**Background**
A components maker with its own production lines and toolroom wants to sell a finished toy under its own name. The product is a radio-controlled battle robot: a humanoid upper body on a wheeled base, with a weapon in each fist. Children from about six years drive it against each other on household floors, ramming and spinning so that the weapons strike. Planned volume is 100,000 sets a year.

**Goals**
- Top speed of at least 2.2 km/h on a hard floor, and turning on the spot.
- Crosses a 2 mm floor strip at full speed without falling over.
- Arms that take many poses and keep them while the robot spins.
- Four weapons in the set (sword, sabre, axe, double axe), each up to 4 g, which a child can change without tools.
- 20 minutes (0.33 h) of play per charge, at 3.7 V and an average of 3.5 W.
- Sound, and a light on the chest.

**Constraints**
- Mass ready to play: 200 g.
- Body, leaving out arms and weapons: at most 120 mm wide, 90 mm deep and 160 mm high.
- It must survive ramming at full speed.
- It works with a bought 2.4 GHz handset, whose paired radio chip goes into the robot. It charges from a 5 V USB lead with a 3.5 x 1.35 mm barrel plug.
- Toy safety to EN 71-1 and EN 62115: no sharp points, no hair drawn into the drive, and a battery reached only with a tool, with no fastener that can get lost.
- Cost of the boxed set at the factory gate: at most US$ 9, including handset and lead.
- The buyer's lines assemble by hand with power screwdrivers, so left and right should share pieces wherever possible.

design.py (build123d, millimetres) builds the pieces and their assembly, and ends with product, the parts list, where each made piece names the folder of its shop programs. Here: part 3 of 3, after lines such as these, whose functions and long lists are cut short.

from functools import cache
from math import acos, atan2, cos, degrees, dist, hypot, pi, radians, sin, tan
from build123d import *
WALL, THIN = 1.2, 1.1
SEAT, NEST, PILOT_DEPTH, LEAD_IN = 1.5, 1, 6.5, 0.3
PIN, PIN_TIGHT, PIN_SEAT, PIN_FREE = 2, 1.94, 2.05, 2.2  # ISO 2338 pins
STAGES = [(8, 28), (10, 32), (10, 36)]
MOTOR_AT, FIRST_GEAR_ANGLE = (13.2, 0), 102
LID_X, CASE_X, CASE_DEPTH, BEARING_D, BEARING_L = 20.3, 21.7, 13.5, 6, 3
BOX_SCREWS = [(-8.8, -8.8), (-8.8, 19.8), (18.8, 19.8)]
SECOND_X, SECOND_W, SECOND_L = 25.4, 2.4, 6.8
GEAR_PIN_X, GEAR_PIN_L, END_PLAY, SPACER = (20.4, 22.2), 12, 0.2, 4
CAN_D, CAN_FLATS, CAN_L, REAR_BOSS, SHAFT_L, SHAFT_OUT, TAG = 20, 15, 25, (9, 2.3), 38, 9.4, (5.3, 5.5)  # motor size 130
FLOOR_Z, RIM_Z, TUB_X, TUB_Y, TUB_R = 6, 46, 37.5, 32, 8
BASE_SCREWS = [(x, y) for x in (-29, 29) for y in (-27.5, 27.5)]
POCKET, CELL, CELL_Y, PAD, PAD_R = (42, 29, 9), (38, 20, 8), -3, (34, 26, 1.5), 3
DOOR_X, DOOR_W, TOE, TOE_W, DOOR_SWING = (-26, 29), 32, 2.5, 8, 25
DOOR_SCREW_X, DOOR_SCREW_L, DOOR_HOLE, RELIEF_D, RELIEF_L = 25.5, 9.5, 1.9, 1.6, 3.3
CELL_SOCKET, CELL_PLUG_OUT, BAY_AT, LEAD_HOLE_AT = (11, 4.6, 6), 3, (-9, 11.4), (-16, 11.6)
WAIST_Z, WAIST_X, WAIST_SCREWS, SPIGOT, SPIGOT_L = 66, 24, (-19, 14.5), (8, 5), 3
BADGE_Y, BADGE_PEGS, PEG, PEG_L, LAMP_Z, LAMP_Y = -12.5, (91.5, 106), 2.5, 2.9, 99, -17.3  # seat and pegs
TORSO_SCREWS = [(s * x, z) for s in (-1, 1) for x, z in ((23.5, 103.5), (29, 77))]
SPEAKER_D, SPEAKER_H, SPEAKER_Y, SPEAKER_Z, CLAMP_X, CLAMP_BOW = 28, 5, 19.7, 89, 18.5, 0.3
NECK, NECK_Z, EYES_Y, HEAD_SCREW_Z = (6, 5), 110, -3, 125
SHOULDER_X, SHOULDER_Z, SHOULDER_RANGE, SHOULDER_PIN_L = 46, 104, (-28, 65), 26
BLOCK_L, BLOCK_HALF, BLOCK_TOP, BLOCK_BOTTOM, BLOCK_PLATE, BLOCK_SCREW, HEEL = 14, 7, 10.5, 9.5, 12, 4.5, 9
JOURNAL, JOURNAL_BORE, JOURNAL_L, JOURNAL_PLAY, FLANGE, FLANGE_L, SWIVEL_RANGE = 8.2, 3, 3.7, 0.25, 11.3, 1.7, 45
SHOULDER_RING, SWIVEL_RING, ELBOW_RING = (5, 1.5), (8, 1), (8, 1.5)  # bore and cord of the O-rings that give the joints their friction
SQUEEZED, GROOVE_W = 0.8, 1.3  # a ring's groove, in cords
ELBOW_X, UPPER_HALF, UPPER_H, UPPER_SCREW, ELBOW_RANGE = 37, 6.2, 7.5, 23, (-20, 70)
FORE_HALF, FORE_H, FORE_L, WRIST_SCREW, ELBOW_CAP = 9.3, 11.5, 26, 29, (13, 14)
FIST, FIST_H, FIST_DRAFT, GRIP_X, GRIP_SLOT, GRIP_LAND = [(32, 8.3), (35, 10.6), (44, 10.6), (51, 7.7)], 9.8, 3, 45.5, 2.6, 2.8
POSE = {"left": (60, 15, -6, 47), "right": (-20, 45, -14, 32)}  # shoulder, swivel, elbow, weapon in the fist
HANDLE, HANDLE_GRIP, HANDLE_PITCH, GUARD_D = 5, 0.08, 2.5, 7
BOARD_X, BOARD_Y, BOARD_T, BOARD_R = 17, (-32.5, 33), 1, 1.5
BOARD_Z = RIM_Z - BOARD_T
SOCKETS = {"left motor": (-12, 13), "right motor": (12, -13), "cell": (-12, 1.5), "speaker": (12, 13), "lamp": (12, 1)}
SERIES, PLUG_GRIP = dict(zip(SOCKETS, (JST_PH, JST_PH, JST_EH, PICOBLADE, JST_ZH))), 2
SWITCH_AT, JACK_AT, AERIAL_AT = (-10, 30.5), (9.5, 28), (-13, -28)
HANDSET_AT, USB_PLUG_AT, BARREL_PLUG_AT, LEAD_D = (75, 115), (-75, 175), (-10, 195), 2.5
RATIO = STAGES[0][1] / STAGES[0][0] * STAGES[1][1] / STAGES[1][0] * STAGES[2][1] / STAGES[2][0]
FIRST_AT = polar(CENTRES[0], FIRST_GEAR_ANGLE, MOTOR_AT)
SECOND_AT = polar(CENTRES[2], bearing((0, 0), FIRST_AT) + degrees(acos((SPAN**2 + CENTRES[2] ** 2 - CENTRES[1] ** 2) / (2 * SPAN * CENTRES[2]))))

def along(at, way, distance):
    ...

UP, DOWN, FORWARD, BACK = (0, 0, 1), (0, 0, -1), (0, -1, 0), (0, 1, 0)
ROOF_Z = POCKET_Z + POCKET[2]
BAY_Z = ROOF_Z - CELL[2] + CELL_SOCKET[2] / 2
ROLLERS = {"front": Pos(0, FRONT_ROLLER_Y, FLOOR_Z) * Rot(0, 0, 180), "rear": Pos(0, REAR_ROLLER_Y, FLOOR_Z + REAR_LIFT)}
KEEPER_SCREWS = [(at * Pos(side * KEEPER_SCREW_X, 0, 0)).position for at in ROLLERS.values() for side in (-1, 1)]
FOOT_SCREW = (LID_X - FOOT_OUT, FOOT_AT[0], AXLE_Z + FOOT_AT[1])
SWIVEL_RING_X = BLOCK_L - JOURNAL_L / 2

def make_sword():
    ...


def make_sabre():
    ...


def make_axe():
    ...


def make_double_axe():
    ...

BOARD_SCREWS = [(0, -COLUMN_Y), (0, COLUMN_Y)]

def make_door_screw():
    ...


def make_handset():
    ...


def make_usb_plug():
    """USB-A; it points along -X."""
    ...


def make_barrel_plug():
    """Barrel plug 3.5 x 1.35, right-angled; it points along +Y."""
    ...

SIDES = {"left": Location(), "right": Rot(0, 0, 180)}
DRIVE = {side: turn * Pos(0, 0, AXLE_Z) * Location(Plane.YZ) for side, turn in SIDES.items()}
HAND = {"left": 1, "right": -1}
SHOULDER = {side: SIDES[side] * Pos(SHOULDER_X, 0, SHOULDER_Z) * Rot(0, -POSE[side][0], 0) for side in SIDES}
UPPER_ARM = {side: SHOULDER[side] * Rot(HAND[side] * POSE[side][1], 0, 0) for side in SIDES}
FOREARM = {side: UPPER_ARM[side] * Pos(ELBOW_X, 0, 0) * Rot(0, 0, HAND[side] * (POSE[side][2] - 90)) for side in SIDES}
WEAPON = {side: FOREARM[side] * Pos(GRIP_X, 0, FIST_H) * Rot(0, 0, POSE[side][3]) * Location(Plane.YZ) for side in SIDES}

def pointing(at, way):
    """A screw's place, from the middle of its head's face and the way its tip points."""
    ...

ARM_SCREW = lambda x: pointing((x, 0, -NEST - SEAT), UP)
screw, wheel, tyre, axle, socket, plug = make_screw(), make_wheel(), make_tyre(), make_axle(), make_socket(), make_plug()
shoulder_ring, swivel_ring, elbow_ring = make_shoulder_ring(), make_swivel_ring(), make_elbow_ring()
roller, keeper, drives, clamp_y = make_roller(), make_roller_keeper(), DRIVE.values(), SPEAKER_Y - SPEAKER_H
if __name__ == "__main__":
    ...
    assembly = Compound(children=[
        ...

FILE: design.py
        *[at * Pos(SWIVEL_RING_X, 0, 0) * Rot(0, 90, 0) * swivel_ring for at in SHOULDER.values()],  # Swivel ring
        *[at * Pos(0, 0, -UPPER_H - SQUEEZED * ELBOW_RING[1] / 2) * elbow_ring for at in FOREARM.values()],  # Elbow ring
        WEAPON["left"] * make_sword(),  # Sword-1
        WEAPON["right"] * make_sabre(),  # Sabre-1
        Pos(-15, 85, GUARD_D / 2) * Rot(0, 0, 90) * make_axe(),  # Axe-1
        Pos(-45, 125, GUARD_D / 2) * Rot(0, 0, 90) * make_double_axe(),  # Double axe-1
        Pos(HANDSET_AT) * make_handset(),  # Handset-1
        Pos(USB_PLUG_AT) * make_usb_plug(),  # USB plug-1
        Pos(BARREL_PLUG_AT) * make_barrel_plug(),  # Barrel plug-1
        *[at * pointing((*hole, LID_X), UP) * screw for at in drives for hole in BOX_SCREWS],  # Gearbox screw
        *[turn * pointing(along(FOOT_SCREW, UP, SEAT), DOWN) * screw for turn in SIDES.values()],  # Foot screw
        *[pointing((*hole, RIM_Z), DOWN) * screw for hole in BOARD_SCREWS],  # Board screw
        *[pointing((*hole, RIM_Z - NEST - SEAT), UP) * screw for hole in BASE_SCREWS],  # Base screw
        pointing((DOOR_SCREW_X, 0, FLOOR_Z), UP) * make_door_screw(),  # Door screw-1
        *[pointing(at, UP) * screw for at in KEEPER_SCREWS],  # Keeper screw
        *[pointing((0, y, WAIST_Z - WALL), UP) * screw for y in WAIST_SCREWS],  # Waist screw
        *[pointing((x, NEST + SEAT, z), FORWARD) * screw for x, z in TORSO_SCREWS],  # Torso screw
        *[pointing((x, clamp_y - SEAT, SPEAKER_Z), BACK) * screw for x in (-CLAMP_X, CLAMP_X)],  # Clamp screw
        pointing((0, EYES_Y + THIN, HEAD_SCREW_Z), FORWARD) * screw,  # Head screw-1
        *[at * ARM_SCREW(BLOCK_SCREW) * screw for at in SHOULDER.values()],  # Shoulder screw
        *[at * ARM_SCREW(UPPER_SCREW) * screw for at in UPPER_ARM.values()],  # Upper arm screw
        *[at * ARM_SCREW(0) * screw for at in FOREARM.values()],  # Elbow screw
        *[at * ARM_SCREW(WRIST_SCREW) * screw for at in FOREARM.values()],  # Wrist screw
    ])

    BODY, SILVER, GEARS = "#46464d plastic", "#a9adb8 plastic", "white plastic"
    made = lambda material, finish, *names: {name: {"folder": name.lower().replace(" ", "_"), "material": material, "finish": finish} for name in names}
    screws = ["Gearbox", "Foot", "Board", "Base", "Keeper", "Waist", "Torso", "Clamp", "Head", "Shoulder", "Upper arm", "Elbow", "Wrist"]
    MOTOR, SWITCH = "brushed DC motor, size 130, 3.7 V 1.5 W, with suppression capacitor", "slide switch C&K OS102011MA1Q, SPDT, 12 V 0.1 A"
    pieces = {
        **made("ABS", BODY, "Chassis", "Base cover", "Cell door", "Torso front", "Torso back", "Head front", "Head back", "Speaker clamp",
               "Shoulder top", "Shoulder bottom", "Upper arm top", "Upper arm bottom", "Forearm top", "Forearm bottom"),
        **made("ABS", "black plastic", "Gearbox case", "Gearbox lid", "Roller keeper"),
        **made("ABS", "#8f9094 plastic", "Wheel"),
        **made("ABS", "#e6e8ee plastic", "Badge"),
        **made("PP", SILVER, "Sword", "Sabre", "Axe", "Double axe"),
        **made("acetal (POM)", GEARS, "Pinion", "First gear", "Second gear", "Output gear"),
        **made("acetal (POM)", "black plastic", "Roller"),
        **made("PC", "#1b9be0 plastic", "Eyes"),
        **made("TPE", "#38383c rubber", "Tyre"),
        **made("foam", "black foam", "Cell pad"),
        **made("cold-heading steel C10C", "nickel", "Axle"),
        **made("FR4", "green", "Main board"),
        **{f"{name} screw": {"bought": "TAPPING 2.2x6.5"} for name in screws},
        "Door screw": {"bought": f"captive tapping screw 2.2 x {DOOR_SCREW_L}, shank relieved to {RELIEF_D}", "finish": "zinc steel", "material": "steel", "grams": 0.35,
                       "threads": [{"male": True, "d": 2.2, "pitch": -0.99, "from": [0, 0, -RELIEF_L], "to": [0, 0, -DOOR_SCREW_L]}]},
        "Gear pin": {"bought": f"ISO2338 {PIN}x{GEAR_PIN_L}"},
        "Shoulder pin": {"bought": f"ISO2338 {PIN}x{SHOULDER_PIN_L}"},
        **{f"{name} ring": {"bought": f"ORING {inside}x{cord}"} for name, (inside, cord) in (("Shoulder", SHOULDER_RING), ("Swivel", SWIVEL_RING), ("Elbow", ELBOW_RING))},
        "Lamp": {"bought": "LED 3", "finish": "red plastic"},
        "Motor": {"bought": MOTOR, "finish": "zinc steel", "material": "steel", "grams": 10},
        "Motor rotor": {"bought": MOTOR, "finish": "steel", "material": "steel", "grams": 5},
        "Cell": {"bought": "lithium polymer cell 802035, 3.7 V 400 mAh, with protection circuit and PTC thermistor in series", "finish": "aluminium", "material": "aluminium", "grams": 11},
        "Speaker": {"bought": "speaker 28 mm, 16 ohm 0.5 W", "finish": "zinc steel", "material": "steel", "grams": 5},
        "Switch": {"bought": SWITCH, "finish": "nickel", "material": "steel", "grams": 0.5},
        "Switch knob": {"bought": SWITCH, "finish": "black plastic", "material": "PA6", "grams": 0.1},
        "Charge socket": {"bought": "DC barrel socket Wuerth 694103107102, 3.5 x 1.35, with break contact, 5 V 1 A", "finish": "black plastic", "material": "PA6", "grams": 0.7},
        "Socket": {"bought": "JST PH header B2B-PH-K, 2 poles, 2 A", "finish": "white plastic", "material": "PA6", "grams": 0.1},
        "Plug": {"bought": "JST PH plug PHR-2, 2 poles, 2 A", "finish": "white plastic", "material": "PA6", "grams": 0.1},
        "Supply socket": {"bought": "JST EH header B2B-EH-A, 2 poles, 3 A", "finish": "white plastic", "material": "PA6", "grams": 0.15},
        "Supply plug": {"bought": "JST EH plug EHR-2, 2 poles, 3 A", "finish": "white plastic", "material": "PA6", "grams": 0.15},
        "Speaker socket": {"bought": "Molex PicoBlade header 53047-0210, 2 poles, 1 A", "finish": "white plastic", "material": "PA6", "grams": 0.05},
        "Speaker plug": {"bought": "Molex PicoBlade plug 51021-0200, 2 poles, 1 A", "finish": "white plastic", "material": "PA6", "grams": 0.05},
        "Lamp socket": {"bought": "JST ZH header B2B-ZR, 2 poles, 1 A", "finish": "white plastic", "material": "PA6", "grams": 0.07},
        "Lamp plug": {"bought": "JST ZH plug ZHR-2, 2 poles, 1 A", "finish": "white plastic", "material": "PA6", "grams": 0.05},
        "Cell socket": {"bought": "Molex 51006 wire-to-wire socket, 2 poles, 2 A", "finish": "white plastic", "material": "PA6", "grams": 0.3},
        "Cell plug": {"bought": "Molex 51005 wire-to-wire plug, 2 poles, 2 A", "finish": "white plastic", "material": "PA6", "grams": 0.15},
        "Handset": {"bought": "2.4 GHz toy handset with two sticks, self-contained, sold paired with the main board's radio chip", "finish": "black plastic", "material": "ABS", "grams": 70},
        "USB plug": {"bought": "USB-A plug of a charging lead, 5 V 1 A", "finish": "black plastic", "material": "PVC", "grams": 5},
        "Barrel plug": {"bought": "right-angled barrel plug 3.5 x 1.35 of a charging lead, 5 V 1 A", "finish": "black plastic", "material": "PVC", "grams": 2},
    }

    point = lambda at, *xyz: [round(v, 3) for v in (at * Pos(*xyz)).position]
    way = lambda at, *xyz: [round(v, 5) for v in (at * Pos(*xyz)).position - at.position]
    several = lambda name, *numbers: [f"{name}-{k}" for k in numbers]
    put = lambda copies, side=None, travel=None: {"put": copies, **({"from": list(side), "travel": travel} if side else {})}
    bodies, joints, couples, stops, drive_list, groups = {"frame": ["Chassis-1"]}, [], [], [], [], []
    sockets = [*several("Socket", 1, 2), "Supply socket-1", "Speaker socket-1", "Lamp socket-1"]
    plugs = [*several("Plug", 1, 2), "Supply plug-1", "Speaker plug-1", "Lamp plug-1"]
    joins = [["Cell pad-1", "Cell door-1", "glue"], ["Badge-1", "Torso front-1", "glue"], ["Lamp-1", "Badge-1", "glue"],
             *[[copy, "Main board-1", "solder"] for copy in ["Switch-1", "Charge socket-1", *sockets]],
             *[[*pair, "press"] for pair in zip(plugs, sockets)], ["Cell plug-1", "Cell socket-1", "press"]]  # the plugs go in and out by hand

    for n, (side, weapon) in enumerate(zip(SIDES, ("Sword-1", "Sabre-1")), 1):
        one = lambda *names: [f"{name}-{n}" for name in names]
        hand, (lift, swivel, elbow, _) = HAND[side], POSE[side]
        pins, rings, inward = several("Gear pin", 2 * n - 1, 2 * n), several("Shoulder ring", 2 * n - 1, 2 * n), (-hand, 0, 0)
        bodies |= {
            f"{side} wheel": one("Wheel", "Tyre", "Axle", "Output gear"),
            f"{side} second gear": one("Second gear"),
            f"{side} first gear": one("First gear"),
            f"{side} rotor": one("Motor rotor", "Pinion"),
            f"{side} shoulder": one("Shoulder top", "Shoulder bottom", "Shoulder screw", "Swivel ring") + rings,
            f"{side} upper arm": one("Upper arm top", "Upper arm bottom", "Upper arm screw"),
            f"{side} forearm": one("Forearm top", "Forearm bottom", "Elbow screw", "Wrist screw", "Elbow ring") + [weapon],
        }
        # The tyre is stretched on; wheel and output gear sit on knurls, which the axle is drawn without
        joins += [[*one(a, b), "press"] for a, b in (("Tyre", "Wheel"), ("Wheel", "Axle"), ("Output gear", "Axle"), ("Pinion", "Motor rotor"), ("Motor", "Gearbox lid"))]
        # A weapon is pushed into the slit fist by hand, and pulls out again over the barb
        joins += [[weapon, *one("Forearm top"), "press"], [weapon, *one("Forearm bottom"), "snap"]]

        # Wheel drive: 8:28, 10:32 and 10:36 give 40.3:1, so 9,300 rpm at the motor are 2.6 km/h
        train = [("wheel", (0, 0), "Output gear"), ("second gear", SECOND_AT, "Second gear"), ("first gear", FIRST_AT, "First gear"), ("rotor", MOTOR_AT, "Pinion")]
        joints += [{"name": f"{side} {name}", "type": "hinge", "on": "frame", "moves": f"{side} {name}", "at": point(DRIVE[side], *at, SECOND_X), "axis": [1, 0, 0]} for name, at, _ in train]
        couples += [{"follows": f"{side} {fast[0]}", "drive": f"{side} {slow[0]}", "ratio": -large / small, "between": one(fast[2], slow[2])}
                    for slow, fast, (small, large) in zip(train, train[1:], STAGES[::-1])]
        # The peak is what the motor gives at the driver's limit of 0.67 A
        drive_list.append({"joint": f"{side} wheel", "by": one("Motor", "Motor rotor"), "rated": 0.02, "peak": 0.04, "speed": round(9300 * 6 / RATIO)})

        # Arm: shoulder, swivel and elbow are set by hand, and squeezed O-rings hold each; they slip under a hard blow.
        # At the shoulder's lower stop the fist clears cover and wheel, however swivel and elbow are set.
        joints += [
            {"name": f"{side} shoulder", "type": "hinge", "on": "frame", "moves": f"{side} shoulder", "at": point(SHOULDER[side], 0, 0, 0), "axis": [0, -hand, 0],
             "range": [end - lift for end in SHOULDER_RANGE], "holds_by": [rings[n - 1], "Torso front-1"]},
            {"name": f"{side} swivel", "type": "hinge", "on": f"{side} shoulder", "moves": f"{side} upper arm", "at": point(SHOULDER[side], BLOCK_L, 0, 0), "axis": way(SHOULDER[side], hand, 0, 0),
             "range": [-SWIVEL_RANGE - swivel, SWIVEL_RANGE - swivel], "holds_by": one("Swivel ring", "Upper arm top")},
            {"name": f"{side} elbow", "type": "hinge", "on": f"{side} upper arm", "moves": f"{side} forearm", "at": point(FOREARM[side], 0, 0, 0), "axis": way(FOREARM[side], 0, 0, hand),
             "range": [end - elbow for end in ELBOW_RANGE], "holds_by": one("Elbow ring", "Upper arm bottom")},
        ]
        stops += [{"joint": f"{side} shoulder", "at": end - lift, "between": [*one(half), "Torso front-1"]} for end, half in zip(SHOULDER_RANGE, ("Shoulder bottom", "Shoulder top"))]
        stops += [{"joint": f"{side} swivel", "at": end - swivel, "between": one("Upper arm top", "Shoulder top")} for end in (-SWIVEL_RANGE, SWIVEL_RANGE)]
        stops += [{"joint": f"{side} elbow", "at": end - elbow, "between": one("Forearm top", "Upper arm top")} for end in ELBOW_RANGE]

        above, below = way(UPPER_ARM[side], 0, 0, 1), way(UPPER_ARM[side], 0, 0, -1)
        # Gear and pinion are pressed to their depth on a stepped anvil. The wheel goes on while the drive is still in the hand:
        # the axle's inner end stands proud of the lid and sits on an anvil, and the floor of the hub's bore is the stop.
        groups += [
            {"group": f"{side} axle", "steps": [put(one("Axle")), put(one("Output gear"), inward, 20)]},
            {"group": f"{side} motor", "steps": [put(one("Motor", "Motor rotor")), put(one("Pinion"), (hand, 0, 0), 12), put(one("Gearbox lid"), (hand, 0, 0), 25)]},
            {"group": f"{side} wheel", "steps": [put(one("Wheel")), {"put": one("Tyre"), "in_place": "opened"}]},  # stretched over the inner flange
            {"group": f"{side} drive", "steps": [
                put(one("Gearbox case")), put(pins, inward, 15), put([f"@{side} axle"], inward, 32), put(one("Second gear"), inward, 20), put(one("First gear"), inward, 20),
                put([f"@{side} motor"], inward, 15), put(several("Gearbox screw", 3 * n - 2, 3 * n - 1, 3 * n), inward, 10), put([f"@{side} wheel"], (hand, 0, 0), 14)]},
            {"group": f"{side} arm", "steps": [
                put(one("Upper arm top")), put(one("Upper arm bottom"), below, 12), put(one("Upper arm screw"), below, 14),
                {"put": one("Swivel ring"), "in_place": "opened"},  # stretched over the journal's flange
                put(one("Forearm top"), above, 14), put(one("Elbow ring"), below, 8), put(one("Forearm bottom"), below, 14), put(one("Elbow screw", "Wrist screw"), below, 20),
                put(one("Shoulder top"), way(SHOULDER[side], 0, 0, 1), 14), put(rings, way(SHOULDER[side], 0, 0, -1), 10),
                put(one("Shoulder bottom"), way(SHOULDER[side], 0, 0, -1), 14), put(one("Shoulder screw"), way(SHOULDER[side], 0, 0, -1), 16)]},
        ]

    for n, (name, at) in enumerate(ROLLERS.items(), 1):
        bodies[f"{name} roller"] = [f"Roller-{n}"]
        joints.append({"name": f"{name} roller", "type": "hinge", "on": "frame", "moves": f"{name} roller", "at": point(at, 0, 0, 0), "axis": [1, 0, 0]})

    bodies["switch knob"] = ["Switch knob-1"]
    joints.append({"name": "power", "type": "slide", "on": "frame", "moves": "switch knob", "at": [*SWITCH_AT, RIM_Z + 2.35], "axis": [1, 0, 0], "range": [-2, 0]})

    beside = ["Axe-1", "Double axe-1", "Handset-1", "USB plug-1", "Barrel plug-1"]
    order = groups + [
        {"group": "board", "steps": [put(["Main board-1"]), put(["Switch-1", "Switch knob-1"], UP, 10), put(["Charge socket-1", *sockets], UP, 10)]},
        {"group": "head", "steps": [put(["Head front-1"]), put(["Eyes-1"], BACK, 14), put(["Head back-1"], BACK, 12), put(["Head screw-1"], BACK, 22)]},
        {"group": "badge", "steps": [put(["Badge-1"]), put(["Lamp-1"], BACK, 14)]},
        {"group": "back", "steps": [put(["Torso back-1"]), put(["Speaker-1"], FORWARD, 25), put(["Speaker clamp-1"], FORWARD, 20), put(several("Clamp screw", 1, 2), FORWARD, 22)]},
        {"group": "torso", "steps": [
            put(["Torso front-1"]), put(["@badge"], FORWARD, 18), put(several("Shoulder pin", 1, 2), BACK, 16), put(["@left arm"], BACK, 30), put(["@right arm"], BACK, 30),
            put(["@head"], BACK, 16), put(["@back"], BACK, 18), put(several("Torso screw", 1, 2, 3, 4), BACK, 28)]},
        {"group": "upper body", "steps": [put(["Base cover-1"]), put(["@torso"], UP, 15), put(several("Waist screw", 1, 2), DOWN, 30)]},
        {"group": "door", "steps": [put(["Cell door-1"]), put(["Cell pad-1"], UP, 6)]},
        {"group": "connector", "steps": [put(["Cell socket-1"]), put(["Cell plug-1"], (1, 0, 0), 7)]},
        put(["Chassis-1"]), put(several("Roller", 1, 2), DOWN, 12), put(several("Roller keeper", 1, 2), DOWN, 14), put(several("Keeper screw", 1, 2, 3, 4), DOWN, 14),
        put(["@left drive"], UP, 48), put(["@right drive"], UP, 48), put(several("Foot screw", 1, 2), UP, 35),
        put(["@board"], UP, 14), put(several("Board screw", 1, 2), UP, 16),
        # The upper body lies on its back beside the chassis while the plugs of its speaker and lamp go in
        put(plugs, UP, 8), put(["@upper body"], UP, 55), put(several("Base screw", 1, 2, 3, 4), DOWN, 48),
        put(["Cell-1"], DOWN, 14), put(["@connector"], DOWN, 14),
        # The door goes in toe first, and swings shut
        {**put(["@door"], way(Rot(0, DOOR_SWING, 0), 1, 0, 0), 16), "turn": {"at": [DOOR_X[0], 0, FLOOR_Z], "axis": [0, 1, 0], "angle": DOOR_SWING}}, put(["Door screw-1"], DOWN, 12),
        put(["Sword-1"], way(WEAPON["left"], 0, 1, 0), 23), put(["Sabre-1"], way(WEAPON["right"], 0, 1, 0), 23), put(beside, UP, 10),
    ]

    def lead(d, colour, *spots):
        """A wire on the frame, through points with its direction at each."""
        return {"d": d, "finish": f"{colour} plastic", "through": [["frame", list(at), list(heading)] for at, heading in spots]}

    def into_plug(name, pole):
        (x, y), (_, _, height, pitch) = SOCKETS[name], SERIES[name]
        return (x + pole * pitch / 2, y, RIM_Z + height + PLUG_GRIP), DOWN

    def round_the_edge(name, pole, y):
        """Up beside the board, over and down into a plug."""
        x, side = into_plug(name, pole)[0][0], 1 if SOCKETS[name][0] > 0 else -1
        edge = side * (BOARD_X + 1.5)
        return [((edge, y, BOARD_Z - 2), UP), ((edge, y, RIM_Z + 8), UP), (((edge + x) / 2, (y + SOCKETS[name][1]) / 2, RIM_Z + 8 + abs(edge - x) / 2), (-side, 0, 0)), into_plug(name, pole)]

    def down_the_waist(x, y, z):
        """Through the waist's spigot, and once round under the cover's plinth: 60 of slack, by which the upper body can lie beside the chassis."""
        return [((x, y, WAIST_Z + 8), DOWN), ((x, y, WAIST_Z - 1.5), DOWN), ((x, y + 5, z), BACK), ((-5, 12, z), (-1, 0, 0)),
                ((-11, 3, z), FORWARD), ((-11, -8, z), FORWARD), ((-2, -16, z), (1, 0, 0)), ((7, -8, z), (1, 4, 0))]

    cables = []
    for pole, colour in ((1, "red"), (-1, "black")):
        (bay_x, bay_y), bay_z, hole_x, hole_y = BAY_AT, BAY_Z + pole, LEAD_HOLE_AT[0] + pole, LEAD_HOLE_AT[1]
        for side, hand in HAND.items():
            tag = point(DRIVE[side], MOTOR_AT[0] + pole * TAG[0], TAG[1], LID_X - CAN_L - 2)
            cables.append(lead(0.9, colour, (tag, (-hand, 0, 0)), ((-hand * 11, tag[1], tag[2]), (-hand, 0, 0)), *round_the_edge(f"{side} motor", hand * pole, hand * (MOTOR_AT[0] + 1.5 + 1.5 * pole))))
        cables += [
            # The cell's own lead, along the bay to its plug, and the flying lead from that plug's socket through the pocket's roof to the board
            lead(0.9, colour, ((CELL[0] / 2, CELL_Y + 4, bay_z), (1, 1, 0)), ((CELL[0] / 2 + 1, CELL_Y + 9, bay_z), BACK), ((CELL[0] / 2 - 4, bay_y, bay_z), (-1, 0, 0)),
                 ((bay_x + CELL_SOCKET[0] + CELL_PLUG_OUT, bay_y, bay_z), (-1, 0, 0))),
            lead(0.9, colour, ((bay_x, bay_y, bay_z), (-1, 0, 0)), ((bay_x - 3, bay_y, bay_z), (-1, 0, 0)), ((hole_x, hole_y, ROOF_Z), UP), ((hole_x, hole_y, 27), UP),
                 ((hole_x, 7, 34), (0, -1, 1)), *round_the_edge("cell", pole, 3.75 - 0.75 * pole)),
            lead(0.7, "yellow", ((2.5 * pole, SPEAKER_Y - 3, SPEAKER_Z - 10.3), FORWARD), ((2 * pole, 7, SPEAKER_Z - 10.3), FORWARD), *down_the_waist(pole - 2, 2, 61 + 0.4 * pole),
                 ((9.5 + pole / 2, 7, 60.5 + 0.4 * pole), (1, 4, -1)), into_plug("speaker", pole)),
            lead(0.7, colour, ((1.25 * pole, LAMP_Y + 5, LAMP_Z), BACK), ((1.25 * pole, BADGE_Y + 4, LAMP_Z), BACK), ((1 + pole, -3, LAMP_Z - 8), DOWN),
                 *down_the_waist(pole + 2, -1, 59.4 + 0.4 * pole), into_plug("lamp", pole)),
        ]
    cables.append(lead(0.7, "white", ((*AERIAL_AT, RIM_Z), UP), ((AERIAL_AT[0] + 6, AERIAL_AT[1] + 3, RIM_Z + 8), (1, 0, 0)), ((AERIAL_AT[0] + 26, AERIAL_AT[1] + 3, RIM_Z + 8), (1, 0, 0))))
    # The charging lead lies in a loop on the floor
    (usb_x, usb_y), (barrel_x, barrel_y), low = USB_PLUG_AT, BARREL_PLUG_AT, LEAD_D / 2
    cables.append(lead(LEAD_D, "black", ((usb_x + 8, usb_y, 3.5), (1, 0, 0)), ((usb_x + 40, usb_y, low), (1, 0, 0)), ((barrel_x + 70, usb_y, low), (1, 0, 0)),
                       ((barrel_x + 90, usb_y + 20, low), BACK), ((barrel_x + 70, usb_y + 38, low), (-1, 0, 0)), ((barrel_x + 25, barrel_y, low), (-1, 0, 0)), ((barrel_x, barrel_y, 3.5), (-1, 0, 0))))

    raise_arms = lambda left, right: {"left shoulder": left - POSE["left"][0], "right shoulder": right - POSE["right"][0]}
    product = {
        "name": "Radio-controlled battle robot",
        "yearly": 100000,
        "pieces": pieces,
        "bodies": bodies,
        "joins": joins,
        "joints": joints,
        "stops": stops,
        "couples": couples,
        "drives": drive_list,
        "rolls": {"along": list(FORWARD), "wheels": [["left wheel", "Tyre-1"], ["right wheel", "Tyre-2"], ["front roller", "Roller-1"]]},
        "tools": [{"on": f"Forearm top-{n}", "at": point(FOREARM[side], GRIP_X, 0, 0), "payload_kg": 0.004} for n, side in enumerate(SIDES, 1)],
        "beside": beside,
        # Rails: the cell gives 3.7 V and 2 A at most, through its plug, the cell lead and a MOSFET. The slide switch, which is the stop, works that MOSFET's gate,
        #   by way of the charge socket's break contact: with the charging lead in, the robot is off.
        #   Switched 3.7 V, 1.6 A at most (1.9 with all tolerances): the DRV8411, through a motor lead to each motor, 0.35 A running and chopped at 0.67 A
        #   at a start, a reversal or a stall; the voice chip and its BC817, 0.23 A through the yellow lead to the speaker.
        #   2.8 V, 40 mA from the XC6206: the radio controller with the white aerial wire, and the chest lamp through its lead.
        #   The controller ramps each change of speed over 0.3 s, reads both motors' shunts, and stops a motor that has stood at the limit for 1 s.
        #   5 V, 0.3 A from the charging lead and socket: the TP4057 charges the cell, behind a fuse and a clamp diode. There are no brakes or encoders.
        "cables": cables,
        "order": order,
        "show": [
            {"move": {**raise_arms(-20, 55), "right swivel": -65, "left swivel": 25}, "seconds": 1},
            {"move": {**raise_arms(5, 5), "left swivel": -30, "left elbow": 60, "right elbow": 65}, "seconds": 0.9},
            {"light": True, "seconds": 0.3},
            {"move": {"roll": 250}, "seconds": 1.2},
            {"move": {"roll": 0}, "seconds": 1.4},
            {"move": {**raise_arms(POSE["left"][0], POSE["right"][0]), "left swivel": 0, "right swivel": 0, "left elbow": 0, "right elbow": 0}, "seconds": 1.2},
        ],
        "spec": {"grams": 200, "volts": 3.7, "watts": 3.5, "run_hours": 0.33},
    }
